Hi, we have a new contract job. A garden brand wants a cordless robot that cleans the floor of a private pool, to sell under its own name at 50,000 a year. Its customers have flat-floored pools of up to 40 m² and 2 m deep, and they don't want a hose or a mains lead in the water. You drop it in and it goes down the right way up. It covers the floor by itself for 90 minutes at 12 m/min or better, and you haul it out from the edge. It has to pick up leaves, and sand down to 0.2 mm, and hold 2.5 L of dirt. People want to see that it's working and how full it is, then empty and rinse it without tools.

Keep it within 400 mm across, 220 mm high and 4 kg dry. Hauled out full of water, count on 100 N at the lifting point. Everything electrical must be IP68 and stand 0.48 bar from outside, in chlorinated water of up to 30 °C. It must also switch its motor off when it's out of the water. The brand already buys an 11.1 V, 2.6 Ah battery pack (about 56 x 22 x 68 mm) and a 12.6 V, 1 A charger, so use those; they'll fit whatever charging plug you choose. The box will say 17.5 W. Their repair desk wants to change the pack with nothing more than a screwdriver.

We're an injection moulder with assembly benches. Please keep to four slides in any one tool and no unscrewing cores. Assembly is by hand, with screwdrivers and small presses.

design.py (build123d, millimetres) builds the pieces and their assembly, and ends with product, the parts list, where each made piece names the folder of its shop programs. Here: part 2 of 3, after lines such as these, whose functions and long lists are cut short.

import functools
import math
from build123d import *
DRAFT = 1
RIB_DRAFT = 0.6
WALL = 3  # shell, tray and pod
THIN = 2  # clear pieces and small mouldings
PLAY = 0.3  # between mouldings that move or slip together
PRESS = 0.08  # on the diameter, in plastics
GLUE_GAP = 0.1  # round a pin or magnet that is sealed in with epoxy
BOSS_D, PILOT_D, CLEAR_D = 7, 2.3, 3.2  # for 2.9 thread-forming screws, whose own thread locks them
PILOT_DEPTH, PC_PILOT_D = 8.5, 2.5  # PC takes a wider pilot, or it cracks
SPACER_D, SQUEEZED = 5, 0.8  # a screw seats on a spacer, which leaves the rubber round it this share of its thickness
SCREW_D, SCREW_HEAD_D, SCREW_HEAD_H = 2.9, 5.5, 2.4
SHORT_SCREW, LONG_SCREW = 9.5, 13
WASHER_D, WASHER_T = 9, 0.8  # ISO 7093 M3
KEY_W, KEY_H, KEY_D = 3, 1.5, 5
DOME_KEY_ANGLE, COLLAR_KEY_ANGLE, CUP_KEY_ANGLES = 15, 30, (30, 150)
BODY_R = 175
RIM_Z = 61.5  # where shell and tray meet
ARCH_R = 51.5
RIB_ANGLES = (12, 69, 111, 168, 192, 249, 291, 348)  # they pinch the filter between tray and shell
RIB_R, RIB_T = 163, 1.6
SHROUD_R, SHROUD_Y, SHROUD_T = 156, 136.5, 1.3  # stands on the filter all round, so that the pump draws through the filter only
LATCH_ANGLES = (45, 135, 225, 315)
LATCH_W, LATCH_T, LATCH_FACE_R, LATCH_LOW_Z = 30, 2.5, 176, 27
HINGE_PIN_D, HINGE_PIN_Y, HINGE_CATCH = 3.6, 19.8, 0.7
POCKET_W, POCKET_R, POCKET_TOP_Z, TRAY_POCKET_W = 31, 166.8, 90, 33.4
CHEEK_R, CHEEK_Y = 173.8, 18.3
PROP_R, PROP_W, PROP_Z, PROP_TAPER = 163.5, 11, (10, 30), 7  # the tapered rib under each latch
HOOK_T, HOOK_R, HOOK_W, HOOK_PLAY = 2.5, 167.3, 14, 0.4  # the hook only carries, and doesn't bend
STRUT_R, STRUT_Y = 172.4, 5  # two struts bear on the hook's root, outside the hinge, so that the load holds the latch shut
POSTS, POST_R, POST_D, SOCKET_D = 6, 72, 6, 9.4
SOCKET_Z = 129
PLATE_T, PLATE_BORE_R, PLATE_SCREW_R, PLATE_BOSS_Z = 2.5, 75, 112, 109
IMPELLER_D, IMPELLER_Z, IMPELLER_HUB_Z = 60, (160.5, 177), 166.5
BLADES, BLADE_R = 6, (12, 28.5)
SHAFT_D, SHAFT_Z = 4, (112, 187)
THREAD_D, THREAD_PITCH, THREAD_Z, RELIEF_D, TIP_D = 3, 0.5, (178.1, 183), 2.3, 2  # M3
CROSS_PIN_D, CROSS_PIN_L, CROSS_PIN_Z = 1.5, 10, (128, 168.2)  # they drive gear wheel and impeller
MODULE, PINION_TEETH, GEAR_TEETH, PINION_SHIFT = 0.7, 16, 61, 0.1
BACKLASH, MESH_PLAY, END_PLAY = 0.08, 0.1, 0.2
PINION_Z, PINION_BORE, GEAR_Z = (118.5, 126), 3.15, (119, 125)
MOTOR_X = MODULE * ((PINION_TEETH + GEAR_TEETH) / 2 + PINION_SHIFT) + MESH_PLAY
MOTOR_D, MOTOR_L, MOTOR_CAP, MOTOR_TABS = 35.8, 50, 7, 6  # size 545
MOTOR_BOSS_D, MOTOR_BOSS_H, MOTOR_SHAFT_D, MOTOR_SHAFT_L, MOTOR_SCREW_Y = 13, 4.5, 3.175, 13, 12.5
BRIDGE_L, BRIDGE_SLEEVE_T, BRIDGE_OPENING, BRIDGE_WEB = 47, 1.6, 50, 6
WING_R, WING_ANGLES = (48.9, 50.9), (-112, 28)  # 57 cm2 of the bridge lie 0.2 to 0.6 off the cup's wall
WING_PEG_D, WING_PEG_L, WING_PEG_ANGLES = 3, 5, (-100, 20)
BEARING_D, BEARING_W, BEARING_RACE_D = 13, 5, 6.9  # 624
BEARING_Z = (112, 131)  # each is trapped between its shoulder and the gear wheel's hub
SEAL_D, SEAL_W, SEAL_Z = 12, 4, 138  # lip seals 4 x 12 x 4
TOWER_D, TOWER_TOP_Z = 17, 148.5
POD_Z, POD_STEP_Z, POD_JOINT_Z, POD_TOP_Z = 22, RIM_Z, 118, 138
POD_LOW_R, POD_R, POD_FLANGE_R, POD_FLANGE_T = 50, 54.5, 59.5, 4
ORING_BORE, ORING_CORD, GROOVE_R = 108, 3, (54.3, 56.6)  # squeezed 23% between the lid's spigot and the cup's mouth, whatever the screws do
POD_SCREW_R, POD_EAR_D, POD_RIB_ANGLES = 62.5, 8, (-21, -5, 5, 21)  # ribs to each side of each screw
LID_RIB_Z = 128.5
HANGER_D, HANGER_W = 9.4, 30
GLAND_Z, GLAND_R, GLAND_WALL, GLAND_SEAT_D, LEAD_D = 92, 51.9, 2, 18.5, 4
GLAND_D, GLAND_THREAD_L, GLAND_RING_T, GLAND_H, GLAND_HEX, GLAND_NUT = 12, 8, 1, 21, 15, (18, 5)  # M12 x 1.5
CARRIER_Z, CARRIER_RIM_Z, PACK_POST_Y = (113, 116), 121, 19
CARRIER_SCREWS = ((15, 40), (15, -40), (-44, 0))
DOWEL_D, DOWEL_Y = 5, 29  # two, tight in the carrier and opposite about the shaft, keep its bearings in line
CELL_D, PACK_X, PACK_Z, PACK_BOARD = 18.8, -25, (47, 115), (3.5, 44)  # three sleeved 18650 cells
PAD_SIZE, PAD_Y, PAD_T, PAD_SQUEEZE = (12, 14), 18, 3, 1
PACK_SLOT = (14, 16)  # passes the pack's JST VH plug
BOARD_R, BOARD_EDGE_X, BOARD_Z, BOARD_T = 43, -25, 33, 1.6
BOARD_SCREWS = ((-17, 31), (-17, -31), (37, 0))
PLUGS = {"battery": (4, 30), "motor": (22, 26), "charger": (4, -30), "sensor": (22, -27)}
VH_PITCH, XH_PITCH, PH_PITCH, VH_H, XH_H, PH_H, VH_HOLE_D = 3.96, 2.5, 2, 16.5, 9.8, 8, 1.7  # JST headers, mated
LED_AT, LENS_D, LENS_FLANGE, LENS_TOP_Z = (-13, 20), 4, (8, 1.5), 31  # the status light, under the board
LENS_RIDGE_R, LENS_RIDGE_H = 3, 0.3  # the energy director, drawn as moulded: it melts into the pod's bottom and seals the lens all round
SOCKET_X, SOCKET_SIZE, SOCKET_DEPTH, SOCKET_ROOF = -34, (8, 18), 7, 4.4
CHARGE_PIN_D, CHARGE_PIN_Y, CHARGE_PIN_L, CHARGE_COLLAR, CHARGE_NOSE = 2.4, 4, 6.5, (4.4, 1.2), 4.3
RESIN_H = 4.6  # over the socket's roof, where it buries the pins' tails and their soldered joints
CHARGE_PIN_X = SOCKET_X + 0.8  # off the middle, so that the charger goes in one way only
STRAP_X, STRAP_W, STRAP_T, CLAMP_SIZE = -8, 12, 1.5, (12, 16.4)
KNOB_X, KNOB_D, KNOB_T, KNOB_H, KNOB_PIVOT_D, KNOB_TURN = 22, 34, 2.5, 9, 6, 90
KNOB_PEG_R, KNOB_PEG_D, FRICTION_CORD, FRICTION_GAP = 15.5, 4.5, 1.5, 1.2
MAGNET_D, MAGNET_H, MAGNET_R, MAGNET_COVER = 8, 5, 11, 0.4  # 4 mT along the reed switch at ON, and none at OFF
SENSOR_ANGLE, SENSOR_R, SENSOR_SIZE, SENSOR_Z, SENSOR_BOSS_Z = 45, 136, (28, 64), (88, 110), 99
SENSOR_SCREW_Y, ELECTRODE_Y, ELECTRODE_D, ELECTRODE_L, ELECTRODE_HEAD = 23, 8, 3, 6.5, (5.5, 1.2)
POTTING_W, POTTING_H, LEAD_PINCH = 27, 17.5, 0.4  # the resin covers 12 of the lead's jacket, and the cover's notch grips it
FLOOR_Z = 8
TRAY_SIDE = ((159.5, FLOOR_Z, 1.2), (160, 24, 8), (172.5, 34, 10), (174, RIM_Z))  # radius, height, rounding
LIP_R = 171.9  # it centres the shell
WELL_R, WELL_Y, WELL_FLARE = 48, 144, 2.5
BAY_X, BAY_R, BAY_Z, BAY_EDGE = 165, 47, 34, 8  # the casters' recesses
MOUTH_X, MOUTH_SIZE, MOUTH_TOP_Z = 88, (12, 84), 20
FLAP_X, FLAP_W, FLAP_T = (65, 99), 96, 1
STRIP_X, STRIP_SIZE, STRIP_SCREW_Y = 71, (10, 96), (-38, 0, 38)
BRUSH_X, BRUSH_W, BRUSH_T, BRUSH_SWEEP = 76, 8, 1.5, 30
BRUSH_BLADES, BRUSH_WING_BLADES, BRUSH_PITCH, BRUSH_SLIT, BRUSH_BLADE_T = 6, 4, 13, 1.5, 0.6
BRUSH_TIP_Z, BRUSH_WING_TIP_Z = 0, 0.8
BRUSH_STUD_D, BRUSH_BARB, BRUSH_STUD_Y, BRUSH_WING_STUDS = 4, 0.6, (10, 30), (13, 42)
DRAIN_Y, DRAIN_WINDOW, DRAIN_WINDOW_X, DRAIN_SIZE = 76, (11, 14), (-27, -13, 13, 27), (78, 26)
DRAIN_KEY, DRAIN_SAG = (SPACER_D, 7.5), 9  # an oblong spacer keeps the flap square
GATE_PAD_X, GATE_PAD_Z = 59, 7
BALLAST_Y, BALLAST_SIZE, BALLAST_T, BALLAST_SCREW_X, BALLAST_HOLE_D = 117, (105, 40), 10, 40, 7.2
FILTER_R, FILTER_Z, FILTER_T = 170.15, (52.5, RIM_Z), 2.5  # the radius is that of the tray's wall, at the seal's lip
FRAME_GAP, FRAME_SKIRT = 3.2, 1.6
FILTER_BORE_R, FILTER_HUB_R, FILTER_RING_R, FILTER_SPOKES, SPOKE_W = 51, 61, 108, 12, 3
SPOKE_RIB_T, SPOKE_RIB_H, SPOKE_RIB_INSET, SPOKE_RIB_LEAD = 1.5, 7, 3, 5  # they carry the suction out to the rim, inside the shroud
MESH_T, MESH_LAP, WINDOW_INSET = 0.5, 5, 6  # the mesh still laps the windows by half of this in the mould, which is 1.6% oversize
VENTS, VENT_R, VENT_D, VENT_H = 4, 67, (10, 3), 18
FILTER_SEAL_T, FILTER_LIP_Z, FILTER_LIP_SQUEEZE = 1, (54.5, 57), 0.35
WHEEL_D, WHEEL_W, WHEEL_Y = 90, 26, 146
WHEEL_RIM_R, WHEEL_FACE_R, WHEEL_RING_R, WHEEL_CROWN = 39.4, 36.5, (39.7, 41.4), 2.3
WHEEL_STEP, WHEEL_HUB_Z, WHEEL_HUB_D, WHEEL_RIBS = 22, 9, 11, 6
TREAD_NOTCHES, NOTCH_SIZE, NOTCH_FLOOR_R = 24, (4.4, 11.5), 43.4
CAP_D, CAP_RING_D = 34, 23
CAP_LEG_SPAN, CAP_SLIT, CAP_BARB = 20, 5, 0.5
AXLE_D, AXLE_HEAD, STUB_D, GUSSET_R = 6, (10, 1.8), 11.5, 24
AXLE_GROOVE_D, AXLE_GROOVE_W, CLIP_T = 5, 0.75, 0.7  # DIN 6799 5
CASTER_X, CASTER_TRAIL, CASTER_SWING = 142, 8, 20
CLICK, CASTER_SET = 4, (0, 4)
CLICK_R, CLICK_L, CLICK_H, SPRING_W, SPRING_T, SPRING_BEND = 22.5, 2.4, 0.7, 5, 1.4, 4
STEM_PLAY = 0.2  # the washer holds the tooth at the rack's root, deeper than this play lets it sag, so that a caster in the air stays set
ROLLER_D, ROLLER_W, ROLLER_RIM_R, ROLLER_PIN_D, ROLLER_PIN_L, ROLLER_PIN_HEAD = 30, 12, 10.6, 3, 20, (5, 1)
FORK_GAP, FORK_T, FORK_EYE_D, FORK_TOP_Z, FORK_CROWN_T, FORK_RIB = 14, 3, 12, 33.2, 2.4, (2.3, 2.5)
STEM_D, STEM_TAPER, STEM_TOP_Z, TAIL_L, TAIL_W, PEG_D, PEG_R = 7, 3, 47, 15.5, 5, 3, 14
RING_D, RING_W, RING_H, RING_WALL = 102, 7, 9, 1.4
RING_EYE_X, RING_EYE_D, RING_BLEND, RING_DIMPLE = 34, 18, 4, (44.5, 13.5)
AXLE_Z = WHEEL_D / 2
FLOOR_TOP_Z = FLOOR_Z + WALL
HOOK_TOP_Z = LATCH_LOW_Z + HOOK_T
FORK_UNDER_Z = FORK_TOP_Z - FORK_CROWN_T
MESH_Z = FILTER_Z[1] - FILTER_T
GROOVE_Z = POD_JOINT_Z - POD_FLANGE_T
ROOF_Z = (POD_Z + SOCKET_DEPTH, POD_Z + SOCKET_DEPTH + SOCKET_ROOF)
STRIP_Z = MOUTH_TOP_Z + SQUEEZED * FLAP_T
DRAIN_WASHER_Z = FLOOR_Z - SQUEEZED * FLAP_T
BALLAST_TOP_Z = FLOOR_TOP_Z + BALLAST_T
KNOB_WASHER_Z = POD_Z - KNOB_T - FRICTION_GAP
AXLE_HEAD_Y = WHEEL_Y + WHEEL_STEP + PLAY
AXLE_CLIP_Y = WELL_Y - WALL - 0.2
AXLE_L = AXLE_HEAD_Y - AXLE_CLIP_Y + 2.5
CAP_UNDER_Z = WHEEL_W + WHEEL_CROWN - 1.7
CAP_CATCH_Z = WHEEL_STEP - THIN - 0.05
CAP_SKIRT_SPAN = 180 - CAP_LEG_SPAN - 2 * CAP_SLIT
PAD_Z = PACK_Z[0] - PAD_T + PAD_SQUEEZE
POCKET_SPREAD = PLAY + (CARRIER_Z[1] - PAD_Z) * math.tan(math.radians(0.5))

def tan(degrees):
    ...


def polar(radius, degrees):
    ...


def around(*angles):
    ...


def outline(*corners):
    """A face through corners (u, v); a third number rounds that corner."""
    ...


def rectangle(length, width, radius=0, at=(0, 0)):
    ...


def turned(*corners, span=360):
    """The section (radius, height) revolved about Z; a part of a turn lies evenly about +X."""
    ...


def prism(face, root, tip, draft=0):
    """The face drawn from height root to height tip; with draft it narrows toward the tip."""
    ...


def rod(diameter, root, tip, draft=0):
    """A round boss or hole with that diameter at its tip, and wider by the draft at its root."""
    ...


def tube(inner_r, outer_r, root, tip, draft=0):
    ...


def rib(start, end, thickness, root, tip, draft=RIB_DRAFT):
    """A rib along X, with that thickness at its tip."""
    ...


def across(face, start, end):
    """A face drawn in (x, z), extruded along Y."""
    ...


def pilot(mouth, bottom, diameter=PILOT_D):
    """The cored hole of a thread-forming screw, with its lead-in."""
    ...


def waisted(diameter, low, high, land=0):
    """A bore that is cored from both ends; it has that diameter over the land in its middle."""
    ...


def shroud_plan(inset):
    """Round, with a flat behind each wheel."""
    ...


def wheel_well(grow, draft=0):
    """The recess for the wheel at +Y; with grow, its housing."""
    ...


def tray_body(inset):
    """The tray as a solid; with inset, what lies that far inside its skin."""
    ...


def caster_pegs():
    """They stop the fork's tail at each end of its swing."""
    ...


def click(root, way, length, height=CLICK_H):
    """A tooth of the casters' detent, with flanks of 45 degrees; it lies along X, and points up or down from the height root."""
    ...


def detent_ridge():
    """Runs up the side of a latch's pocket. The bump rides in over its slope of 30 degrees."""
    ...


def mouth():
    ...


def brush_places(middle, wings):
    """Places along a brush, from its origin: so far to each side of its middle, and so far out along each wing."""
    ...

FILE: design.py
def make_tray():
    rim_r, lip_z, stub_y = TRAY_SIDE[-1][0], RIM_Z + WALL, WHEEL_Y + WHEEL_HUB_Z - PLAY
    ballast_boss_z, ridge, rack_tooth = BALLAST_TOP_Z - 0.4, detent_ridge(), click(BAY_Z, -1, CLICK_L + 0.8)
    with BuildPart() as lip:
        add(tube(LIP_R - WALL, LIP_R, RIM_Z, lip_z))
        with around(*LATCH_ANGLES):
            add(prism(rectangle(30, 2 * HINGE_PIN_Y + 1, at=(BODY_R, 0)), RIM_Z, lip_z), mode=Mode.SUBTRACT)
    with BuildPart() as tray:
        add(tray_body(0))
        with around(*LATCH_ANGLES):
            with Locations((0, CHEEK_Y), (0, -CHEEK_Y)):
                add(rib(PROP_R - 4, CHEEK_R, THIN, RIM_Z, LATCH_LOW_Z, 0.5))  # cheeks beside the latch
            with Locations((0, STRUT_Y), (0, -STRUT_Y)):
                add(rib(POCKET_R - 1, STRUT_R, 1.6, RIM_Z, HOOK_TOP_Z + HOOK_PLAY, 0.5))
            add([ridge, mirror(ridge, Plane.XZ, mode=Mode.PRIVATE)])
        add(lip.part)
        add(tray_body(WALL), mode=Mode.SUBTRACT)
        with around(0, 180):
            add(wheel_well(WALL) & rod(2 * rim_r - 2.4, RIM_Z, AXLE_Z + ARCH_R + 1, DRAFT))
            add(wheel_well(0, RIB_DRAFT), mode=Mode.SUBTRACT)
            with Locations(Pos(0, 0, AXLE_Z) * Rot(-90, 0, 0)):
                add(rod(STUB_D, WELL_Y - 1, stub_y, DRAFT))
                cone = turned((0, WELL_Y - 1), (GUSSET_R, WELL_Y - 1), (GUSSET_R, WELL_Y + 0.6), (STUB_D / 2 - 1, stub_y - 0.5), (0, stub_y - 0.5))
                for angle in (0, 90):
                    add(Rot(0, 0, angle) * rib(1 - GUSSET_R, GUSSET_R - 1, 1.8, WELL_Y - 1, stub_y) & cone)
                add(rod(AXLE_D + 0.1, WELL_Y - 2 * WALL, BODY_R), mode=Mode.SUBTRACT)
        with around(*RIB_ANGLES):
            add(rib(RIB_R, BODY_R, RIB_T, LATCH_LOW_Z, FILTER_Z[0]) & tray_body(1))  # the filter stands on these
        # all that follows is alike at both ends
        with around(0, 180):
            add(prism(rectangle(MOUTH_SIZE[0] + 2 * THIN + 0.4, MOUTH_SIZE[1] + 2 * THIN + 0.4, 5.2, at=(MOUTH_X, 0)), FLOOR_TOP_Z, MOUTH_TOP_Z, DRAFT))
            add(mouth(), mode=Mode.SUBTRACT)
            add(Pos(STRIP_X, 0) * Rot(0, 0, 90) * rib(-FLAP_W / 2, FLAP_W / 2, THIN, FLOOR_TOP_Z, MOUTH_TOP_Z))
            with Locations(*[(STRIP_X, y) for y in STRIP_SCREW_Y]):
                add(rod(BOSS_D, FLOOR_TOP_Z, MOUTH_TOP_Z, DRAFT))
                add(rod(SPACER_D, MOUTH_TOP_Z, STRIP_Z))
                add(pilot(STRIP_Z, STRIP_Z - PILOT_DEPTH, PC_PILOT_D), mode=Mode.SUBTRACT)
            with Locations((BRUSH_X, 0)), Locations(*brush_places(BRUSH_STUD_Y, BRUSH_WING_STUDS)):
                add(rod(BRUSH_STUD_D, FLOOR_Z, FLOOR_TOP_Z), mode=Mode.SUBTRACT)
            with Locations((0, DRAIN_Y)):
                add(rod(BOSS_D, FLOOR_TOP_Z, FLOOR_Z + PILOT_DEPTH + THIN, DRAFT))
                add(prism(rectangle(*DRAIN_KEY, 1.6), FLOOR_Z, DRAIN_WASHER_Z))
                add(pilot(DRAIN_WASHER_Z, FLOOR_Z + PILOT_DEPTH, PC_PILOT_D), mode=Mode.SUBTRACT)
            with Locations(*[(x, DRAIN_Y) for x in DRAIN_WINDOW_X]):
                add(prism(rectangle(*DRAIN_WINDOW, 2), FLOOR_Z, FLOOR_TOP_Z), mode=Mode.SUBTRACT)
            with Locations((BALLAST_SCREW_X, BALLAST_Y), (-BALLAST_SCREW_X, BALLAST_Y)):
                add(rod(BOSS_D - 0.5, FLOOR_TOP_Z, ballast_boss_z, DRAFT))
                add(pilot(ballast_boss_z, FLOOR_TOP_Z - 0.5, PC_PILOT_D), mode=Mode.SUBTRACT)
            with Locations((CASTER_X, 0)):
                add(rod(STEM_D + STEM_PLAY + 2 * THIN, BAY_Z + 1, STEM_TOP_Z, STEM_TAPER))
                add(rod(STEM_D + STEM_PLAY, BAY_Z, STEM_TOP_Z, STEM_TAPER), mode=Mode.SUBTRACT)
                with PolarLocations(0, 2 * CASTER_SWING // CLICK + 2, -CASTER_SWING - CLICK / 2, 2 * CASTER_SWING + CLICK, endpoint=True):
                    add(rack_tooth)
            with Locations(*caster_pegs()):
                add(rod(PEG_D, BAY_Z + 1, FORK_UNDER_Z))
        add(Pos(GATE_PAD_X, 0) * rod(BOSS_D - 0.6, FLOOR_Z, GATE_PAD_Z, 10))  # where the sprue is cut off
    return tray.part


# ---------------------------------------------------------------- Wheels, casters and ring

def wheel_section():
    """The wheel's skin from the cap's recess out to the inner side."""
    return ((CAP_D / 2 + 0.25, WHEEL_STEP), (CAP_D / 2 + 0.35, WHEEL_W + WHEEL_CROWN, 0.4), (WHEEL_FACE_R - 9, WHEEL_W + WHEEL_CROWN - 0.6, 60),
            (WHEEL_FACE_R - 0.1, WHEEL_W + 0.4), (WHEEL_FACE_R, WHEEL_STEP), (WHEEL_RIM_R, WHEEL_STEP), (WHEEL_RIM_R - 0.25, 0))


def wheel_hollow():
    """What lies behind the wheel's face, to the middle of its walls."""
    web = WHEEL_STEP - THIN / 2
    return turned((0, 0), (WHEEL_RIM_R - 1, 0), (WHEEL_RIM_R - 1, web), (WHEEL_FACE_R - 1, web), (WHEEL_FACE_R - 1.1, WHEEL_W - 0.05),
                  (CAP_D / 2 + 1.3, WHEEL_W + WHEEL_CROWN - 1.2), (CAP_D / 2 + 1.2, web), (0, web))


@functools.cache
def make_wheel():
    bore, web, face_under = (AXLE_D + 0.2) / 2, WHEEL_STEP - THIN, WHEEL_W + WHEEL_CROWN - 2.4
    with BuildPart() as wheel:
        add(turned((bore + 0.12, WHEEL_HUB_Z + 0.5), (bore, WHEEL_STEP - 1), (bore, WHEEL_STEP - 0.5), (bore + 0.5, WHEEL_STEP),
                   *wheel_section(), (WHEEL_RIM_R - THIN, 0), (WHEEL_RIM_R - THIN - 0.25, web), (WHEEL_FACE_R - THIN, web),
                   (WHEEL_FACE_R - THIN - 0.1, WHEEL_W - 1.7), (CAP_D / 2 + 2.3, face_under), (CAP_D / 2 + 2.2, web),
                   (WHEEL_HUB_D / 2 + 0.2, web), (WHEEL_HUB_D / 2, WHEEL_HUB_Z), (bore + 0.5, WHEEL_HUB_Z)))
        with PolarLocations(0, WHEEL_RIBS, 180 / WHEEL_RIBS):
            add(rib(WHEEL_HUB_D / 2 - 0.6, WHEEL_RIM_R - 1.4, 1.2, web + 1, WHEEL_HUB_Z + 2))
            add(rib(CAP_D / 2 + 1.5, WHEEL_FACE_R - 1, 1.6, WHEEL_W - 0.2, web))
        # a ring on short bridges; the tread flows under it and is keyed there
        add(turned((WHEEL_RING_R[0], WHEEL_W - THIN), (WHEEL_RING_R[1], WHEEL_W - THIN), (WHEEL_RING_R[1] - 0.05, WHEEL_W + 0.2),
                   (WHEEL_RING_R[0] + 0.05, WHEEL_W + 0.2)))
        with PolarLocations(0, 2 * WHEEL_RIBS):
            add(prism(rectangle(5, THIN, at=(WHEEL_RING_R[1] - 2.9, 0)), WHEEL_STEP, WHEEL_W - 1.4))
        with around(0, 180):  # slots for the cap's legs
            add(turned((CAP_D / 2 - 2.4, web), (CAP_D / 2 + 0.25, web), (CAP_D / 2 + 0.25, WHEEL_STEP), (CAP_D / 2 - 2.4, WHEEL_STEP), span=CAP_LEG_SPAN + 2),
                mode=Mode.SUBTRACT)
    return wheel.part


def make_tread():
    radius, middle = WHEEL_D / 2, WHEEL_W / 2
    with BuildPart() as tread:
        with BuildSketch(Plane.XZ) as section:
            with BuildLine():
                crown = ThreePointArc((radius - 0.6, 0), (radius, middle), (radius - 0.6, WHEEL_W))
                Polyline(crown @ 1, (WHEEL_FACE_R - 1, WHEEL_W), (WHEEL_FACE_R - 1, WHEEL_STEP - 1), (WHEEL_RIM_R - 1, WHEEL_STEP - 1),
                         (WHEEL_RIM_R - 1, 0), crown @ 0)
            make_face()
            fillet(section.vertices().group_by(Axis.X)[-1], 0.8)
        revolve(axis=Axis.Z)
        add(make_wheel(), mode=Mode.SUBTRACT)
        # two staggered rows of notches, each open toward its side
        notch = rectangle(4, NOTCH_SIZE[0], at=(NOTCH_FLOOR_R + 2, 0))
        with PolarLocations(0, TREAD_NOTCHES):
            add(prism(notch, WHEEL_W + 1, WHEEL_W - NOTCH_SIZE[1], DRAFT), mode=Mode.SUBTRACT)
        with PolarLocations(0, TREAD_NOTCHES, 180 / TREAD_NOTCHES):
            add(prism(notch, -1, NOTCH_SIZE[1], DRAFT), mode=Mode.SUBTRACT)
    return tread.part


def make_hub_cap():
    top, under, catch = CAP_UNDER_Z + THIN, CAP_UNDER_Z, CAP_CATCH_Z
    edge, barb = CAP_D / 2, CAP_D / 2 + 0.25 + CAP_BARB
    with BuildPart() as cap:
        add(turned((0, top - 0.4), (CAP_RING_D / 2 - 0.3, top - 0.4), (CAP_RING_D / 2, top), (edge, top, 0.8), (edge, under), (0, under)))
        with around(90, 270):  # the skirt, slit beside two legs
            add(turned((edge - 1.4, under), (edge, under), (edge + 0.05, WHEEL_STEP), (edge - 1.3, WHEEL_STEP), span=CAP_SKIRT_SPAN))
        with around(0, 180):
            add(turned((edge - 1.3, under), (edge, under), (edge + 0.1, catch), (barb, catch), (barb, catch - 0.4), (edge - 0.3, catch - 2.4),
                       (edge - 1.1, catch - 2.4), span=CAP_LEG_SPAN))
    return cap.part


def make_caster_fork():
    """Origin on the floor under its stem; the roller lies toward +X. Over it a leaf takes the floor's load, which seats its tooth in the tray's rack."""
    under, eye_z, inner, outer = FORK_UNDER_Z, ROLLER_D / 2, FORK_GAP / 2, FORK_GAP / 2 + FORK_T
    (rib_w, rib_h), rim_r, lean = FORK_RIB, FORK_EYE_D / 2 - 0.5, 26
    with BuildSketch() as leg:
        with Locations((CASTER_TRAIL, eye_z)):
            Circle(FORK_EYE_D / 2)
        add(outline((-STEM_D, under), (-STEM_D, FORK_TOP_Z), (STEM_D, FORK_TOP_Z), (STEM_D, under),
                    *[(CASTER_TRAIL + x, eye_z + z) for x, z in (polar(FORK_EYE_D / 2, lean), polar(FORK_EYE_D / 2, 210))]))
    with BuildPart() as trim:  # a rim round the pin, from which a rib runs up the leg
        with Locations(Pos(CASTER_TRAIL, 0, eye_z) * Rot(90, 0, 0)):
            add(tube(rim_r - rib_w, rim_r, outer, outer + rib_h, 3))
            add(Rot(0, 0, 90 + lean) * Pos(0, rib_w / 2 - rim_r) * rib(0, under - eye_z, rib_w - 0.2, outer, outer + rib_h, 3))
        mirror(about=Plane.XZ)
    with BuildPart() as fork:
        add(across(leg.sketch, -outer, outer))
        add(trim.part)
        add(prism(rectangle(60, FORK_GAP + 0.4), 0, under, 0.5), mode=Mode.SUBTRACT)
        add(prism(rectangle(TAIL_L, TAIL_W, at=(-TAIL_L / 2, 0)), under, FORK_TOP_Z))
        tip, leaf = CLICK_R + CLICK_L / 2, FORK_TOP_Z - SPRING_T
        add(across(outline((0, FORK_TOP_Z), (tip, FORK_TOP_Z), (tip, leaf), (STEM_D, leaf, 0.8), (STEM_D, under), (0, under)), -SPRING_W / 2, SPRING_W / 2))
        add(click(FORK_TOP_Z, 1, CLICK_L, BAY_Z - FORK_TOP_Z))
        add(rod(STEM_D, FORK_TOP_Z, STEM_TOP_Z, STEM_TAPER))
        add(pilot(STEM_TOP_Z, FORK_TOP_Z + 0.5), mode=Mode.SUBTRACT)
        with Locations(Pos(CASTER_TRAIL, 0, eye_z) * Rot(90, 0, 0), Pos(CASTER_TRAIL, 0, eye_z) * Rot(-90, 0, 0)):
            add(rod(ROLLER_PIN_D - PRESS, inner - 1, outer), mode=Mode.SUBTRACT)
    return fork.part


def make_roller_pin():
    """Knurled under its head, where it is driven into the fork."""
    return headed_pin(ROLLER_PIN_D, ROLLER_PIN_L, *ROLLER_PIN_HEAD)


def make_caster_roller():
    half, hub = ROLLER_W / 2, FORK_GAP / 2 - PLAY
    with BuildPart() as roller:
        with BuildSketch(Plane.XZ):
            with BuildLine():
                tread = ThreePointArc((ROLLER_RIM_R + 1, -half), (ROLLER_D / 2, 0), (ROLLER_RIM_R + 1, half))
                Polyline(tread @ 1, (ROLLER_RIM_R + 0.1, half), (ROLLER_RIM_R, 0.8), (3.5, 0.8), (3.4, hub), (0, hub), (0, -hub), (3.4, -hub), (3.5, -0.8),
                         (ROLLER_RIM_R, -0.8), (ROLLER_RIM_R + 0.1, -half), tread @ 0)
            make_face()
        revolve(axis=Axis.Z)
        with PolarLocations(0, 4, 10):
            add(rib(3, ROLLER_RIM_R + 0.6, 1.4, 0, half - 0.5))
            add(rib(3, ROLLER_RIM_R + 0.6, 1.4, 0, 0.5 - half))
        add(waisted(ROLLER_PIN_D + 0.2, -hub, hub), mode=Mode.SUBTRACT)
    return roller.part


def ring_body(inset):
    """Half of the ring as a solid, on its weld face; with inset, its hollow."""
    with BuildSketch() as opening:
        Circle(RING_D / 2 - RING_W + inset)
        with Locations((RING_EYE_X, 0)):
            Circle(RING_EYE_D / 2 + RING_W - inset, mode=Mode.SUBTRACT)
        fillet(opening.vertices().group_by(Axis.X)[-1], RING_BLEND + inset)
    with BuildPart() as body:
        add(rod(RING_D - 2 * inset - 0.2, 0, RING_H / 2 - inset, DRAFT))
        add(prism(opening.sketch, RING_H / 2, 0, DRAFT), mode=Mode.SUBTRACT)
        add(Pos(RING_EYE_X, 0) * rod(RING_EYE_D + 2 * inset, RING_H / 2, 0, DRAFT), mode=Mode.SUBTRACT)
        fillet(body.edges().group_by(Axis.Z)[-1], 2.8 - inset)
    return body.part


def make_ring_half():
    """Two alike are hot-plate welded face to face, so that the ring floats; a pin on one side meets a socket on the other."""
    pitch, (dimple_x, dimple_y) = (RING_D - RING_W) / 2, RING_DIMPLE
    with BuildPart() as half:
        add(ring_body(0))
        add(ring_body(RING_WALL), mode=Mode.SUBTRACT)
        with Locations((0, pitch), (0, -pitch), (dimple_x, dimple_y), (dimple_x, -dimple_y)):
            add(rod(RING_W - 2, RING_H / 2 - 1, 0))
            add(rod(3, RING_H / 2, RING_H / 2 - 1, 3), mode=Mode.SUBTRACT)
        add(Pos(0, pitch) * rod(2.4, 0, -1.8))
        add(Pos(0, -pitch) * rod(2.5, 0, 2.2), mode=Mode.SUBTRACT)
    return half.part


# ---------------------------------------------------------------- In the tray

def filter_plan(inset):
    """The tray's wall at the seal's lip, round its wheel housings and latch pockets."""
    housing = math.sqrt((WELL_R + WALL) ** 2 - (FILTER_LIP_Z[1] - AXLE_Z) ** 2)
    with BuildSketch() as plan:
        Circle(FILTER_R - inset)
        with PolarLocations(WELL_Y - WALL + 30.1, 2, 90):
            RectangleRounded(60 + 2 * inset, 2 * (housing + inset), 0.6 + inset, mode=Mode.SUBTRACT)
        with around(*LATCH_ANGLES):
            add(rectangle(20 + 2 * inset, TRAY_POCKET_W + 2 * (WALL + inset), 0.6 + inset, at=(POCKET_R - WALL + 10, 0)), mode=Mode.SUBTRACT)
    return plan.sketch


def make_filter_mesh():
    """Woven polyester, 180 microns."""
    with BuildPart() as mesh:
        with BuildSketch():
            add(shroud_plan(WINDOW_INSET - MESH_LAP))
            Circle(FILTER_HUB_R - MESH_LAP, mode=Mode.SUBTRACT)
            with PolarLocations(VENT_R, VENTS):
                Circle(VENT_D[0] / 2 + 1.5, mode=Mode.SUBTRACT)
        extrude(amount=MESH_T)
    return mesh.part


def vent(grow=0):
    """The bore of a vent; with grow, its outside."""
    return turned((0, 0), (VENT_D[0] / 2 + grow, 0), (VENT_D[1] / 2 + grow, VENT_H), (0, VENT_H))


def spoke_rib(angle):
    """The rib of the spoke at that angle. Its sloping end leads the shell's shroud on to the rim."""
    to_shroud = min(SHROUD_R, SHROUD_Y / abs(math.sin(math.radians(angle))))
    with BuildPart() as spoke:
        add(rib(FILTER_HUB_R - 3, to_shroud - SPOKE_RIB_INSET, SPOKE_RIB_T, FILTER_T, FILTER_T + SPOKE_RIB_H))
        chamfer(spoke.edges().group_by(Axis.Z)[-1].sort_by(Axis.X)[-1], SPOKE_RIB_LEAD)
    return Rot(0, 0, angle) * spoke.part

def make_filter_frame():
    """Origin on its underside, in which the mesh lies flush, so that all air under it finds the vents. They are also its grips."""
    skirt_z = FILTER_Z[0] + FILTER_SEAL_T - MESH_Z
    with BuildSketch() as windows:
        add(shroud_plan(WINDOW_INSET))
        Circle(FILTER_RING_R + SPOKE_W / 2, mode=Mode.SUBTRACT)
        Circle(FILTER_RING_R - SPOKE_W / 2)
        Circle(FILTER_HUB_R, mode=Mode.SUBTRACT)
        with PolarLocations(FILTER_R / 2, FILTER_SPOKES, 180 / FILTER_SPOKES):
            Rectangle(FILTER_R, SPOKE_W + 1, mode=Mode.SUBTRACT)
        with PolarLocations(VENT_R, VENTS):
            Circle(VENT_D[0] / 2 + MESH_LAP, mode=Mode.SUBTRACT)
    with BuildPart() as frame:
        add(prism(filter_plan(FRAME_GAP - 0.1), FILTER_T, skirt_z, RIB_DRAFT))
        add(prism(filter_plan(FRAME_GAP + FRAME_SKIRT), skirt_z, 0, RIB_DRAFT), mode=Mode.SUBTRACT)
        add(prism(windows.sketch, 0, FILTER_T), mode=Mode.SUBTRACT)
        add(rod(2 * FILTER_BORE_R, 0, FILTER_T), mode=Mode.SUBTRACT)
        add([spoke_rib((k + 0.5) * 360 / FILTER_SPOKES) for k in range(FILTER_SPOKES)])
        with PolarLocations(VENT_R, VENTS):
            add(vent(1.4))
            add(vent(), mode=Mode.SUBTRACT)
        add(make_filter_mesh(), mode=Mode.SUBTRACT)
    return frame.part


def make_filter_seal():
    """A channel that grips the frame's skirt, with a lip that is drawn free, into the tray's wall."""
    (root, tip), base, squeeze = FILTER_LIP_Z, FILTER_Z[0], FILTER_LIP_SQUEEZE
    outer, groove, inner = FRAME_GAP - FILTER_SEAL_T - 0.3, (FRAME_GAP + 0.05, FRAME_GAP + FRAME_SKIRT - 0.05), FRAME_GAP + FRAME_SKIRT + FILTER_SEAL_T
    lean = lambda reach, rise: math.degrees(math.atan(reach / rise))
    with BuildPart() as seal:
        add(prism(filter_plan(-squeeze), tip, tip - 0.3))
        add(prism(filter_plan(-squeeze), tip - 0.3, root, lean(outer + squeeze, tip - 0.3 - root)))
        add(prism(filter_plan(outer), root, base))
        add(prism(filter_plan(0.8 - squeeze), tip, root, lean(groove[0] + squeeze - 0.8, tip - root)), mode=Mode.SUBTRACT)
        add(prism(filter_plan(groove[0]), root, base + FILTER_SEAL_T), mode=Mode.SUBTRACT)
        add(prism(filter_plan(groove[1]), base, tip - 1))
        add(prism(filter_plan(inner), base, tip), mode=Mode.SUBTRACT)
    return seal.part


def pierced(face, thickness, diameter, *places):
    """A flat piece with round holes."""
    with BuildPart() as flat:
        with BuildSketch():
            add(face)
            with Locations(*places):
                Circle(diameter / 2, mode=Mode.SUBTRACT)
        extrude(amount=thickness)
    return flat.part


def make_inlet_flap():
    """Origin on its row of screws; suction lifts it off the mouth."""
    return pierced(rectangle(FLAP_X[1] - FLAP_X[0], FLAP_W, 3, at=(sum(FLAP_X) / 2 - STRIP_X, 0)), FLAP_T, SPACER_D + 0.2,
                   *[(0, y) for y in STRIP_SCREW_Y])


def make_flap_strip():
    with BuildPart() as strip:
        add(pierced(rectangle(*STRIP_SIZE, 3), THIN, CLEAR_D, *[(0, y) for y in STRIP_SCREW_Y]))
        with Locations(*[Pos(0, (a + b) / 2) * Rot(0, 0, 90) for a, b in zip(STRIP_SCREW_Y, STRIP_SCREW_Y[1:])]):
            add(rib(-13, 13, 1.3, THIN, THIN + 2.5))
    return strip.part


def make_drain_flap():
    """Suction holds it shut; it sags open when the robot is lifted out."""
    with BuildPart() as flap:
        with BuildSketch():
            RectangleRounded(*DRAIN_SIZE, 5)
            RectangleRounded(DRAIN_KEY[0] + 0.2, DRAIN_KEY[1] + 0.2, 1.7, mode=Mode.SUBTRACT)
        extrude(amount=FLAP_T)
    return flap.part


def make_drain_mesh():
    return pierced(rectangle(*DRAIN_SIZE, 5), MESH_T, BOSS_D + 1, (0, 0))


def make_ballast():
    return pierced(rectangle(*BALLAST_SIZE), BALLAST_T, BALLAST_HOLE_D, (BALLAST_SCREW_X, 0), (-BALLAST_SCREW_X, 0))


def make_brush():
    """Origin in its middle, on the face that lies on the tray. Its barbed studs are pulled through the tray's floor by their tails."""
    knee, radius = BRUSH_BLADES * BRUSH_PITCH / 2, BRUSH_STUD_D / 2
    wing_end = Vector(0, knee) + polar(BRUSH_WING_BLADES * BRUSH_PITCH - 2, 90 - BRUSH_SWEEP)
    blade = lambda tip: prism(rectangle(BRUSH_BLADE_T + 2 * (FLOOR_Z - BRUSH_T - tip) * tan(RIB_DRAFT), BRUSH_PITCH - BRUSH_SLIT),
                              -BRUSH_T, tip - FLOOR_Z, RIB_DRAFT)
    centres = lambda count: [(k + 0.5) * BRUSH_PITCH for k in range(count)]
    with BuildPart() as brush:
        with BuildSketch():
            with BuildLine():
                Polyline(wing_end, (0, knee), (0, -knee), (wing_end.X, -wing_end.Y))
                offset(amount=BRUSH_W / 2)
            make_face()
        extrude(amount=BRUSH_T, dir=(0, 0, -1))
        with Locations(*brush_places(centres(BRUSH_BLADES // 2), ())):
            add(blade(BRUSH_TIP_Z))
        with Locations(*brush_places((), centres(BRUSH_WING_BLADES))):
            add(blade(BRUSH_WING_TIP_Z))
        with Locations(*brush_places(BRUSH_STUD_Y, BRUSH_WING_STUDS)):
            add(turned((0, 0), (radius, 0), (radius, WALL), (radius + BRUSH_BARB, WALL), (radius + BRUSH_BARB, WALL + 0.6), (1.2, WALL + 3), (1, WALL + 8),
                       (0, WALL + 8)))
    return brush.part


def make_axle():
    """Origin under its head."""
    radius, groove, (head_d, head_h) = AXLE_D / 2, AXLE_CLIP_Y - AXLE_HEAD_Y, AXLE_HEAD
    with BuildPart() as axle:
        add(turned((0, head_h), (head_d / 2, head_h, 0.5), (head_d / 2, 0), (radius, 0, 0.25), (radius, -AXLE_L + 0.5), (radius - 0.5, -AXLE_L), (0, -AXLE_L)))
        add(tube(AXLE_GROOVE_D / 2, AXLE_D, groove, groove - AXLE_GROOVE_W), mode=Mode.SUBTRACT)
    return axle.part


# ---------------------------------------------------------------- Pod

def pod_ear(tip):
    """Stands out from the flange round a screw, which lies at its origin."""
    with BuildPart() as ear:
        add(rod(POD_EAR_D, POD_JOINT_Z, tip, DRAFT))
        add(rib(POD_FLANGE_R - POD_SCREW_R - 1.5, 0, POD_EAR_D - 1, POD_JOINT_Z, tip, DRAFT))
    return ear.part


def gland_pad():
    """The flat inside the cup on which the gland's nut bears."""
    nut_low, top = GLAND_Z - GLAND_NUT[0] / 2, GLAND_Z + GLAND_NUT[0] / 2 + 1.5
    return Pos(GLAND_R - GLAND_WALL + (top - nut_low) * tan(0.5), 0) * rib(0, 2 * WALL, 2 * GLAND_SEAT_D, POD_STEP_Z + 1, top, 0.5)


def gland_seat(reach):
    """The spot face for the gland's sealing ring, and its hole."""
    return Pos(0, 0, GLAND_Z) * Rot(0, 90, 0) * (rod(GLAND_SEAT_D, reach, GLAND_R) + rod(GLAND_D + 0.2, GLAND_R, GLAND_R - GLAND_WALL - 0.5))


def resin_well():
    return prism(rectangle(SOCKET_SIZE[0] + 1, SOCKET_SIZE[1] + 1, 1.5, at=(SOCKET_X, 0)), ROOF_Z[1] + RESIN_H + 1, ROOF_Z[1], DRAFT)


def make_pod_cup():
    """Its own X runs through the lead's gland."""
    under, ledge, floor, (socket_l, socket_w) = GROOVE_Z, GROOVE_Z - WALL, POD_Z + WALL, SOCKET_SIZE
    with BuildPart() as cup:
        add(turned((0, POD_Z), (POD_LOW_R - 0.7, POD_Z, 3), (POD_LOW_R, POD_STEP_Z), (POD_R - 0.5, POD_STEP_Z), (POD_R, ledge), (POD_FLANGE_R - 0.1, ledge),
                   (POD_FLANGE_R, POD_JOINT_Z), (GROOVE_R[1] + 0.5, POD_JOINT_Z), (GROOVE_R[1], POD_JOINT_Z - 1), (GROOVE_R[1], GROOVE_Z),
                   (POD_R - WALL + 0.6, GROOVE_Z), (POD_R - WALL, GROOVE_Z - 1), (POD_R - WALL - 0.45, POD_STEP_Z + WALL),
                   (POD_LOW_R - WALL, POD_STEP_Z + WALL, 1.5), (POD_LOW_R - WALL - 0.7, floor, 1), (0, floor)))
        with around(*[360 * (k + 0.5) / POSTS + angle for k in range(POSTS) for angle in POD_RIB_ANGLES]):
            add(across(outline((POD_R - 1, ledge + 1), (POD_FLANGE_R - 0.5, ledge + 1), (POD_FLANGE_R - 0.7, ledge - 2), (POD_R - 1, ledge - 9)), -1, 1)
                & rib(POD_R - 2, POD_FLANGE_R, 1.4, ledge + 1, ledge - 9, DRAFT))
        with PolarLocations(POD_SCREW_R, POSTS, 180 / POSTS):
            add(pod_ear(under))
            add(rod(CLEAR_D, under, POD_JOINT_Z), mode=Mode.SUBTRACT)
        with Locations(*[polar(POD_SCREW_R, angle) for angle in CUP_KEY_ANGLES]):
            add(rod(KEY_D + 0.2, POD_JOINT_Z, POD_JOINT_Z - KEY_H), mode=Mode.SUBTRACT)
        with around(SENSOR_ANGLE):
            add(gland_pad() & rod(2 * POD_R - WALL - 1, POD_STEP_Z, POD_JOINT_Z))
            add(gland_seat(POD_R + 1), mode=Mode.SUBTRACT)
        # the charging socket, sunk in the bottom, with a well for resin over it
        add(prism(rectangle(socket_l + 2 * WALL - 0.6, socket_w + 2 * WALL - 0.6, 3.7, at=(SOCKET_X, 0)), floor, ROOF_Z[1] + RESIN_H + 1, DRAFT))
        add(prism(rectangle(socket_l, socket_w, 1, at=(SOCKET_X, 0)), POD_Z, ROOF_Z[0], DRAFT), mode=Mode.SUBTRACT)
        add(resin_well(), mode=Mode.SUBTRACT)
        with Locations((CHARGE_PIN_X, CHARGE_PIN_Y), (CHARGE_PIN_X, -CHARGE_PIN_Y)):
            add(rod(CHARGE_PIN_D - PRESS / 2, *ROOF_Z), mode=Mode.SUBTRACT)
        with Locations(LED_AT):
            add(rod(LENS_D + 0.15, POD_Z, floor), mode=Mode.SUBTRACT)
        # blind bosses: no screw breaks through the wall
        with Locations((STRAP_X, 0)):
            add(rod(BOSS_D, floor, POD_Z + PILOT_DEPTH + 0.5, DRAFT))
            add(pilot(POD_Z, POD_Z + PILOT_DEPTH - 1.5), mode=Mode.SUBTRACT)
        with Locations((KNOB_X, 0)):
            add(rod(KNOB_PIVOT_D, POD_Z, KNOB_WASHER_Z, 0.5))
            add(rod(BOSS_D, floor, KNOB_WASHER_Z + SHORT_SCREW + THIN, DRAFT))
            add(pilot(KNOB_WASHER_Z, KNOB_WASHER_Z + SHORT_SCREW), mode=Mode.SUBTRACT)
        with Locations((KNOB_X + KNOB_PEG_R, 0)):
            add(rod(KNOB_PEG_D, POD_Z, POD_Z - KNOB_T))
        with Locations(*BOARD_SCREWS):
            add(rod(BOSS_D - 0.6, floor, BOARD_Z, DRAFT))
            add(pilot(BOARD_Z, BOARD_Z - PILOT_DEPTH), mode=Mode.SUBTRACT)
        add(cup.part, rotation=(0, 0, -SENSOR_ANGLE), mode=Mode.REPLACE)
    return cup.part


def make_pod_lid():
    flange, ceiling, tower, spigot_z = POD_JOINT_Z + WALL, POD_TOP_Z - WALL, TOWER_D / 2, GROOVE_Z + 0.15
    bearing, seal, low = BEARING_D / 2 - PRESS / 2, SEAL_D / 2, BEARING_Z[1]
    dowel = turned((0, CARRIER_Z[1]), (DOWEL_D / 2, CARRIER_Z[1]), (DOWEL_D / 2, CARRIER_Z[0] + 0.6), (DOWEL_D / 2 - 0.4, CARRIER_Z[0]), (0, CARRIER_Z[0]))
    with BuildPart() as lid:
        add(turned((POD_R - WALL + 0.4, spigot_z), (GROOVE_R[0] - 0.4, spigot_z), (GROOVE_R[0], spigot_z + 0.7), (GROOVE_R[0], POD_JOINT_Z),
                   (POD_FLANGE_R, POD_JOINT_Z), (POD_FLANGE_R, flange), (POD_R, flange), (POD_R - 0.3, POD_TOP_Z, 5),
                   (tower, POD_TOP_Z, 1.5), (tower - 0.15, TOWER_TOP_Z), (seal + 0.4, TOWER_TOP_Z), (seal, TOWER_TOP_Z - 1),
                   (seal - 0.08, SEAL_Z), (4.8, SEAL_Z), (4.8, low + BEARING_W), (bearing, low + BEARING_W), (bearing, low + 0.4),
                   (bearing + 0.4, low), (tower, low), (tower + 0.1, ceiling), (POD_R - WALL - 0.3, ceiling, 2), (POD_R - WALL, spigot_z + 0.5)))
        with PolarLocations(POD_SCREW_R, POSTS, 180 / POSTS):
            add(pod_ear(flange))
            add(rod(BOSS_D - 0.4, flange, POD_JOINT_Z + LONG_SCREW, DRAFT))
            add(rib(POD_R - POD_SCREW_R - 1, -THIN, 1.6, flange, POD_JOINT_Z + LONG_SCREW - 1))
            add(pilot(POD_JOINT_Z, POD_JOINT_Z + LONG_SCREW - THIN), mode=Mode.SUBTRACT)
        with Locations(*[polar(POD_SCREW_R, angle) for angle in CUP_KEY_ANGLES]):
            add(tube(CLEAR_D / 2 - 0.1, KEY_D / 2, POD_JOINT_Z, POD_JOINT_Z - KEY_H + 0.2))
        # three-cornered ears hang the pod in the dome
        with PolarLocations(0, POSTS):
            add(prism(outline((POD_R + 1, -HANGER_W / 2), (POST_R + 11.5, 0, HANGER_D / 2 + 0.4), (POD_R + 1, HANGER_W / 2)), POD_JOINT_Z, flange))
            add(rib(POD_R - 1, POST_R - HANGER_D / 2 + 1, 1.6, flange, SOCKET_Z - 1))
            add(rib(tower - 0.6, POD_R - WALL + 0.5, 1.6, ceiling + 0.5, LID_RIB_Z))  # under the roof, against the water's pressure
        with PolarLocations(POST_R, POSTS):
            add(rod(HANGER_D, flange, SOCKET_Z, DRAFT))
            add(rod(SCREW_HEAD_D + 0.6, POD_JOINT_Z, SOCKET_Z - PLATE_T, DRAFT), mode=Mode.SUBTRACT)
            add(rod(CLEAR_D, POD_JOINT_Z, SOCKET_Z), mode=Mode.SUBTRACT)
        add(Pos(POST_R, 0) * tube(CLEAR_D / 2, KEY_D / 2, SOCKET_Z, SOCKET_Z + KEY_H))
        with Locations((0, DOWEL_Y), (0, -DOWEL_Y)), around(0, 90):  # cross-shaped dowels
            add(rib(-DOWEL_D, DOWEL_D, 1.6, ceiling, CARRIER_Z[1]))
            add(dowel & rib(-DOWEL_D, DOWEL_D, 1.5, CARRIER_Z[1], CARRIER_Z[0]))
        with Locations(*CARRIER_SCREWS):
            add(rod(BOSS_D - 0.4, ceiling, CARRIER_Z[1], RIB_DRAFT))
            add(pilot(CARRIER_Z[1], ceiling - 1), mode=Mode.SUBTRACT)
        with Locations((PACK_X, PACK_POST_Y), (PACK_X, -PACK_POST_Y)):
            add(tube(2.2, 3.5, ceiling, PACK_Z[1], RIB_DRAFT))  # they hold the pack down on its pads
    return lid.part


def pack_plan(grow):
    length = CELL_D + PACK_BOARD[0]
    return rectangle(length + 2 * grow, 3 * CELL_D + 2 * grow, 7.5 + grow, at=(PACK_X + PACK_BOARD[0] / 2, 0))


def make_carrier():
    """Carries motor, pack and lower bearing, on the lid's two dowels. The motor comes out with its pinion on."""
    under, top = CARRIER_Z
    rim, seat, bearing = POD_R - WALL - 0.45, BEARING_Z[0], BEARING_D / 2 - PRESS / 2
    with BuildPart() as carrier:
        add(turned((4.8, seat - THIN), (TOWER_D / 2, seat - THIN), (TOWER_D / 2, under), (rim, under), (rim - 0.1, CARRIER_RIM_Z - 0.5),
                   (rim - 0.6, CARRIER_RIM_Z), (rim - THIN + 0.1, CARRIER_RIM_Z), (rim - THIN, top), (TOWER_D / 2, top),
                   (TOWER_D / 2, seat + BEARING_W), (bearing + 0.4, seat + BEARING_W), (bearing, seat + BEARING_W - 0.4), (bearing, seat), (4.8, seat)))
        add(prism(pack_plan(POCKET_SPREAD + THIN), under, PAD_Z - THIN, 0.5))
        add(prism(pack_plan(POCKET_SPREAD), top, PAD_Z, 0.5), mode=Mode.SUBTRACT)
        add(prism(rectangle(*PACK_SLOT, 1.5, at=(PACK_X + PACK_BOARD[0] / 2, 0)), PAD_Z - THIN, PAD_Z), mode=Mode.SUBTRACT)
        with Locations((0, DOWEL_Y), (0, -DOWEL_Y)):
            add(rod(DOWEL_D - PRESS / 2, under, top), mode=Mode.SUBTRACT)
        with Locations(*[polar(WING_R[0] - WING_PEG_D / 2 - 0.1, angle) for angle in WING_PEG_ANGLES]):
            add(rod(WING_PEG_D, under, under - WING_PEG_L, DRAFT))  # they keep the heat bridge true to the cup
        with Locations((MOTOR_X, 0)):
            add(rod(MOTOR_BOSS_D + 0.1, under, top), mode=Mode.SUBTRACT)
        with Locations((MOTOR_X, MOTOR_SCREW_Y), (MOTOR_X, -MOTOR_SCREW_Y), *CARRIER_SCREWS):
            add(rod(CLEAR_D, under, top), mode=Mode.SUBTRACT)
    return carrier.part


def make_heat_bridge():
    """An extrusion: its sleeve is bonded to the motor's can with heat-conducting glue, and its wing lines the cup. Origin on the pump's axis."""
    bore, (first, last) = MOTOR_D / 2 + GLUE_GAP, WING_ANGLES
    with BuildPart() as bridge:
        with BuildSketch() as section:
            Circle(WING_R[1])
            Circle(WING_R[0], mode=Mode.SUBTRACT)
            add(outline((0, 0), *[polar(2 * POD_R, angle) for angle in (first, (first + last) / 2, last)]), mode=Mode.INTERSECT)
            add(rectangle(WING_R[0] + 1 - MOTOR_X, BRIDGE_WEB, at=((WING_R[0] + 1 + MOTOR_X) / 2, 0)))
            with Locations((MOTOR_X, 0)):
                Circle(bore + BRIDGE_SLEEVE_T)
                Circle(bore, mode=Mode.SUBTRACT)
                add(outline((0, 0), *[polar(MOTOR_D, 180 + side * BRIDGE_OPENING / 2) for side in (1, -1)]), mode=Mode.SUBTRACT)
            fillet(section.vertices().filter_by(lambda corner: abs(corner.Y) > 1), 0.6)
        extrude(amount=BRIDGE_L)
    return bridge.part


def make_battery_pad():
    with BuildPart() as pad:
        with BuildSketch():
            RectangleRounded(*PAD_SIZE, 3)
        extrude(amount=PAD_T)
    return pad.part


def make_board():
    with BuildPart() as board:
        with BuildSketch():
            Circle(BOARD_R)
            add(rectangle(BOARD_R, 2 * BOARD_R, at=(BOARD_EDGE_X - BOARD_R / 2, 0)), mode=Mode.SUBTRACT)
            with Locations(*BOARD_SCREWS):
                Circle(CLEAR_D / 2, mode=Mode.SUBTRACT)
            for job, ways in (("battery", 3), ("motor", 2)):
                with Locations(PLUGS[job]), GridLocations(VH_PITCH, 0, ways, 1):
                    Circle(VH_HOLE_D / 2, mode=Mode.SUBTRACT)
        extrude(amount=BOARD_T)
    return board.part


def make_lens():
    """Pipes the status light out beside the knob. Its flange is welded to the pod's bottom by ultrasound, and the pool presses it on."""
    (flange_d, flange_t), length = LENS_FLANGE, LENS_TOP_Z - POD_Z
    with BuildPart() as lens:
        add(turned((0, -flange_t), (flange_d / 2, -flange_t, 0.8), (flange_d / 2, 0), (0, 0)))
        add(rod(LENS_D - 2 * length * tan(DRAFT), 0, length, DRAFT))
        add(turned((LENS_RIDGE_R - LENS_RIDGE_H, 0), (LENS_RIDGE_R + LENS_RIDGE_H, 0), (LENS_RIDGE_R, LENS_RIDGE_H)))
    return lens.part


def make_switch_knob():
    """Origin on the pod's bottom. A quarter turn carries its magnet under the reed switch."""
    radius, peg = KNOB_D / 2, math.degrees(math.asin(KNOB_PEG_D / 2 / KNOB_PEG_R))
    with BuildPart() as knob:
        add(rod(KNOB_D, 0, -KNOB_T))
        with around(30, 210):
            add(rib(WASHER_D / 2 + 1.2, radius - 0.5, 2.6, -KNOB_T, -KNOB_H, DRAFT))  # the grip
        with Locations((0, MAGNET_R)):
            add(rod(MAGNET_D + 3, -KNOB_T, -MAGNET_COVER - MAGNET_H - 1.5, DRAFT))
            add(rod(MAGNET_D + GLUE_GAP, 0, -MAGNET_COVER - MAGNET_H, RIB_DRAFT), mode=Mode.SUBTRACT)
        add(rod(KNOB_PIVOT_D + PLAY, 0, -KNOB_T), mode=Mode.SUBTRACT)
        with around(-KNOB_TURN / 2):  # the notch in which the pod's peg runs
            add(turned((KNOB_PEG_R - KNOB_PEG_D / 2 - PLAY, 0), (radius + 1, 0), (radius + 1, -KNOB_T), (KNOB_PEG_R - KNOB_PEG_D / 2 - PLAY, -KNOB_T),
                       span=KNOB_TURN + 2 * peg), mode=Mode.SUBTRACT)
    return knob.part


def make_charge_plug():
    """Origin at its screw, on the pod's bottom."""
    reach, (length, width) = SOCKET_X - STRAP_X, SOCKET_SIZE
    with BuildPart() as plug:
        with BuildSketch():
            add(rectangle(6 - reach, STRAP_W, 1, at=((reach + 6) / 2, 0)))
            add(rectangle(length + 5, width + 6, 4, at=(reach, 0)))
            with Locations((reach, width / 2 + 4)):
                Circle(4.5)  # a tab to pull it by
            Circle(SPACER_D / 2 + 0.4, mode=Mode.SUBTRACT)
        extrude(amount=-STRAP_T)
        add(prism(rectangle(length - 0.1, width - 0.1, 1, at=(reach, 0)), 0, SOCKET_DEPTH - CHARGE_COLLAR[1] - 0.5, 1.5))
        add(prism(rectangle(length + 0.8, width + 0.8, 1.5, at=(reach, 0)), 2.5, 4, 15))  # the bead that seals it and holds it in
        with Locations((CHARGE_PIN_X - STRAP_X, CHARGE_PIN_Y), (CHARGE_PIN_X - STRAP_X, -CHARGE_PIN_Y)):
            add(rod(CHARGE_PIN_D + 0.2, SOCKET_DEPTH, 1), mode=Mode.SUBTRACT)
    return plug.part


def make_strap_clamp():
    with BuildPart() as clamp:
        add(pierced(rectangle(*CLAMP_SIZE, 1), -THIN, CLEAR_D, (0, 0)))
        add(tube(CLEAR_D / 2, SPACER_D / 2 + 0.3, 0, SQUEEZED * STRAP_T))
        with Locations((0, STRAP_W / 2 + 1.1), (0, -STRAP_W / 2 - 1.1)):
            add(rib(1 - CLAMP_SIZE[0] / 2, CLAMP_SIZE[0] / 2 - 1, 1.8, 0, SQUEEZED * STRAP_T))
    return clamp.part


def headed_pin(diameter, length, head_d, head_h):
    """Origin under the head."""
    with BuildPart() as pin:
        add(turned((0, head_h), (head_d / 2, head_h, 0.4), (head_d / 2, 0), (diameter / 2, 0), (diameter / 2, 0.4 - length),
                   (diameter / 2 - 0.4, -length), (0, -length)))
    return pin.part


def make_charge_pin():
    """Origin under its collar, which the charger and the pool press on to the socket's roof. The shank is knurled where it is driven in."""
    radius, collar_h = CHARGE_PIN_D / 2, CHARGE_COLLAR[1]
    with BuildPart() as pin:
        add(headed_pin(CHARGE_PIN_D, CHARGE_PIN_L, *CHARGE_COLLAR))
        add(turned((0, collar_h), (radius, collar_h), (radius, collar_h + CHARGE_NOSE - 0.4), (radius - 0.4, collar_h + CHARGE_NOSE), (0, collar_h + CHARGE_NOSE)))
    return pin.part


def make_socket_potting():
    """Resin that seals the charge pins from inside, poured once their wires are soldered on."""
    with BuildPart() as resin:
        add(resin_well())
        split(bisect_by=Plane.XY.offset(ROOF_Z[1] + RESIN_H), keep=Keep.BOTTOM)
        with Locations((CHARGE_PIN_X, CHARGE_PIN_Y), (CHARGE_PIN_X, -CHARGE_PIN_Y)):
            add(rod(CHARGE_PIN_D, ROOF_Z[0], ROOF_Z[0] + CHARGE_PIN_L), mode=Mode.SUBTRACT)
    return resin.part


def make_electrode():
    return headed_pin(ELECTRODE_D, ELECTRODE_L, *ELECTRODE_HEAD)


def lead_notch():
    height = SENSOR_Z[1] - SENSOR_Z[0]
    return prism(rectangle(8, LEAD_D - LEAD_PINCH + 0.1, at=(-SENSOR_SIZE[0] / 2, 0)), height, POTTING_H + 0.3, DRAFT)


def make_sensor_cover():
    """Origin in the middle of its underside. Its two electrodes stop the pump out of water."""
    height, seat, (length, width) = SENSOR_Z[1] - SENSOR_Z[0], SENSOR_BOSS_Z - SENSOR_Z[0], SENSOR_SIZE
    with BuildPart() as cover:
        add(prism(rectangle(length, width, 5), height, 0, DRAFT))
        add(prism(rectangle(length - 2 * THIN, width - 2 * THIN, 3), height, THIN, DRAFT), mode=Mode.SUBTRACT)
        add(lead_notch(), mode=Mode.SUBTRACT)
        with Locations((0, ELECTRODE_Y), (0, -ELECTRODE_Y)):
            add(rod(ELECTRODE_D + 3.5, THIN, 2 * THIN, DRAFT))
            add(rod(ELECTRODE_D + GLUE_GAP, 0, 2 * THIN), mode=Mode.SUBTRACT)
        with Locations((0, (POTTING_W + 1.4) / 2), (0, -(POTTING_W + 1.4) / 2)):
            add(rib(THIN - length / 2 - 0.5, length / 2 - THIN + 0.5, 1.4, THIN, POTTING_H + 0.5))  # dams for the resin
        with Locations((0, SENSOR_SCREW_Y), (0, -SENSOR_SCREW_Y)):
            add(rod(BOSS_D + 3.2, THIN, seat + 2, DRAFT))
            add(rod(BOSS_D + 0.5, seat + 2, seat), mode=Mode.SUBTRACT)
            add(rod(SCREW_HEAD_D + 1, 0, seat - THIN, DRAFT), mode=Mode.SUBTRACT)
            add(rod(CLEAR_D, 0, seat), mode=Mode.SUBTRACT)
    return cover.part


def make_potting():
    """Resin poured over the lead's end and its soldered joints, so that no water creeps along the lead into the pod."""
    with BuildPart() as resin:
        add(prism(rectangle(SENSOR_SIZE[0] - THIN, POTTING_W + 0.5), THIN, POTTING_H))
        add(make_sensor_cover(), mode=Mode.SUBTRACT)
        with Locations((0, ELECTRODE_Y), (0, -ELECTRODE_Y)):
            add(rod(ELECTRODE_D + GLUE_GAP, 0, ELECTRODE_L), mode=Mode.SUBTRACT)
    return resin.part


# ---------------------------------------------------------------- Drive

def gear_outline(teeth, shift=0):
    """Involute teeth of 20 degrees; the first stands on +X."""
    pitch = MODULE * teeth / 2
    base, root, tip = pitch * math.cos(math.radians(20)), pitch + (shift - 1.25) * MODULE, pitch + (shift + 1) * MODULE
    involute = lambda r: math.degrees(math.sqrt(max(r * r / base ** 2 - 1, 0)) - math.acos(min(base / r, 1)))
    half = lambda r: 90 / teeth + math.degrees((shift * MODULE * tan(20) - BACKLASH / 2) / pitch) + involute(pitch) - involute(r)
    start = max(base, root)
    edges = []
    for k in range(teeth):
        middle = 360 * k / teeth
        at = lambda r, side: Vector(polar(r, middle + side * half(r)))
        for side in (-1, 1):
            edges.append(Edge.make_three_point_arc(at(start, side), at((start + tip) / 2, side), at(tip, side)))
            if start > root:
                edges.append(Edge.make_line(at(root, side), at(start, side)))
        edges.append(Edge.make_line(at(tip, -1), at(tip, 1)))
        edges.append(Edge.make_line(at(root, 1), Vector(polar(root, middle + 360 / teeth - half(root)))))
    return Face(Wire(edges))


def make_pinion():
    with BuildPart() as pinion:
        add(prism(gear_outline(PINION_TEETH, PINION_SHIFT), 0, PINION_Z[1] - PINION_Z[0]))
        add(rod(PINION_BORE, 0, PINION_Z[1] - PINION_Z[0]), mode=Mode.SUBTRACT)
    return pinion.part


def make_gear_wheel():
    rim, middle, hub = MODULE * (GEAR_TEETH / 2 - 1.25) - 2.2, sum(GEAR_Z) / 2, CROSS_PIN_L / 2 - 0.3
    low, high, nose = BEARING_Z[0] + BEARING_W + END_PLAY, BEARING_Z[1] - END_PLAY, BEARING_RACE_D / 2 - 0.1
    with BuildPart() as wheel:
        add(prism(gear_outline(GEAR_TEETH), *GEAR_Z))
        add(rod(2 * rim, GEAR_Z[1], middle + 1.2, DRAFT), mode=Mode.SUBTRACT)
        add(rod(2 * rim, GEAR_Z[0], middle - 1.2, DRAFT), mode=Mode.SUBTRACT)
        # the hub's ends bear on the bearings' inner rings, and so locate the shaft
        add(turned((0, low), (nose, low), (nose, low + 0.6), (hub - 0.1, low + 0.6), (hub, middle), (hub - 0.15, high - 0.6), (nose, high - 0.6),
                   (nose, high), (0, high)))
        add(waisted(SHAFT_D + 0.03, low, high, land=5), mode=Mode.SUBTRACT)
        with Locations(Pos(0, 0, CROSS_PIN_Z[0]) * Rot(0, 90, 0)):
            Cylinder(CROSS_PIN_D / 2, CROSS_PIN_L, mode=Mode.SUBTRACT)
    return wheel.part


def make_pump_shaft():
    """Origin at its lower end."""
    length, shoulder, relief, thread_end = (z - SHAFT_Z[0] for z in (SHAFT_Z[1], IMPELLER_Z[1], *THREAD_Z))
    radius, thread_r, tip_r = SHAFT_D / 2, THREAD_D / 2, TIP_D / 2
    with BuildPart() as shaft:
        add(turned((0, 0), (radius - 0.3, 0), (radius, 0.3), (radius, shoulder - 0.4), (radius - 0.15, shoulder), (thread_r, shoulder),
                   (thread_r, thread_end - 0.5), (tip_r, thread_end), (tip_r, length - 0.3), (tip_r - 0.3, length), (0, length)))
        add(tube(RELIEF_D / 2, radius, shoulder, relief), mode=Mode.SUBTRACT)
        with Locations(*[Pos(0, 0, z - SHAFT_Z[0]) * Rot(0, 90, 0) for z in CROSS_PIN_Z]):
            Cylinder(CROSS_PIN_D / 2, SHAFT_D + 1, mode=Mode.SUBTRACT)
    return shaft.part

def make_impeller():
    """Its radial blades pump either way round."""
    low, top = IMPELLER_Z
    blade = rectangle(BLADE_R[1] - BLADE_R[0], 2.2, 1, at=(sum(BLADE_R) / 2, 0))
    with BuildPart() as impeller:
        add(rod(IMPELLER_D, top - THIN, top))
        add(tube(10, 11.6, top, top + WALL, DRAFT))
        add(rod(CROSS_PIN_L - 0.4, top - THIN, IMPELLER_HUB_Z, DRAFT))
        with PolarLocations(0, BLADES):
            add(prism(blade, top - THIN, low, DRAFT))
        add(waisted(SHAFT_D + 0.12, IMPELLER_HUB_Z, top, land=5), mode=Mode.SUBTRACT)
        add(prism(rectangle(CROSS_PIN_L + 1, CROSS_PIN_D + 0.15), IMPELLER_HUB_Z, CROSS_PIN_Z[1] + CROSS_PIN_D / 2), mode=Mode.SUBTRACT)
    return impeller.part
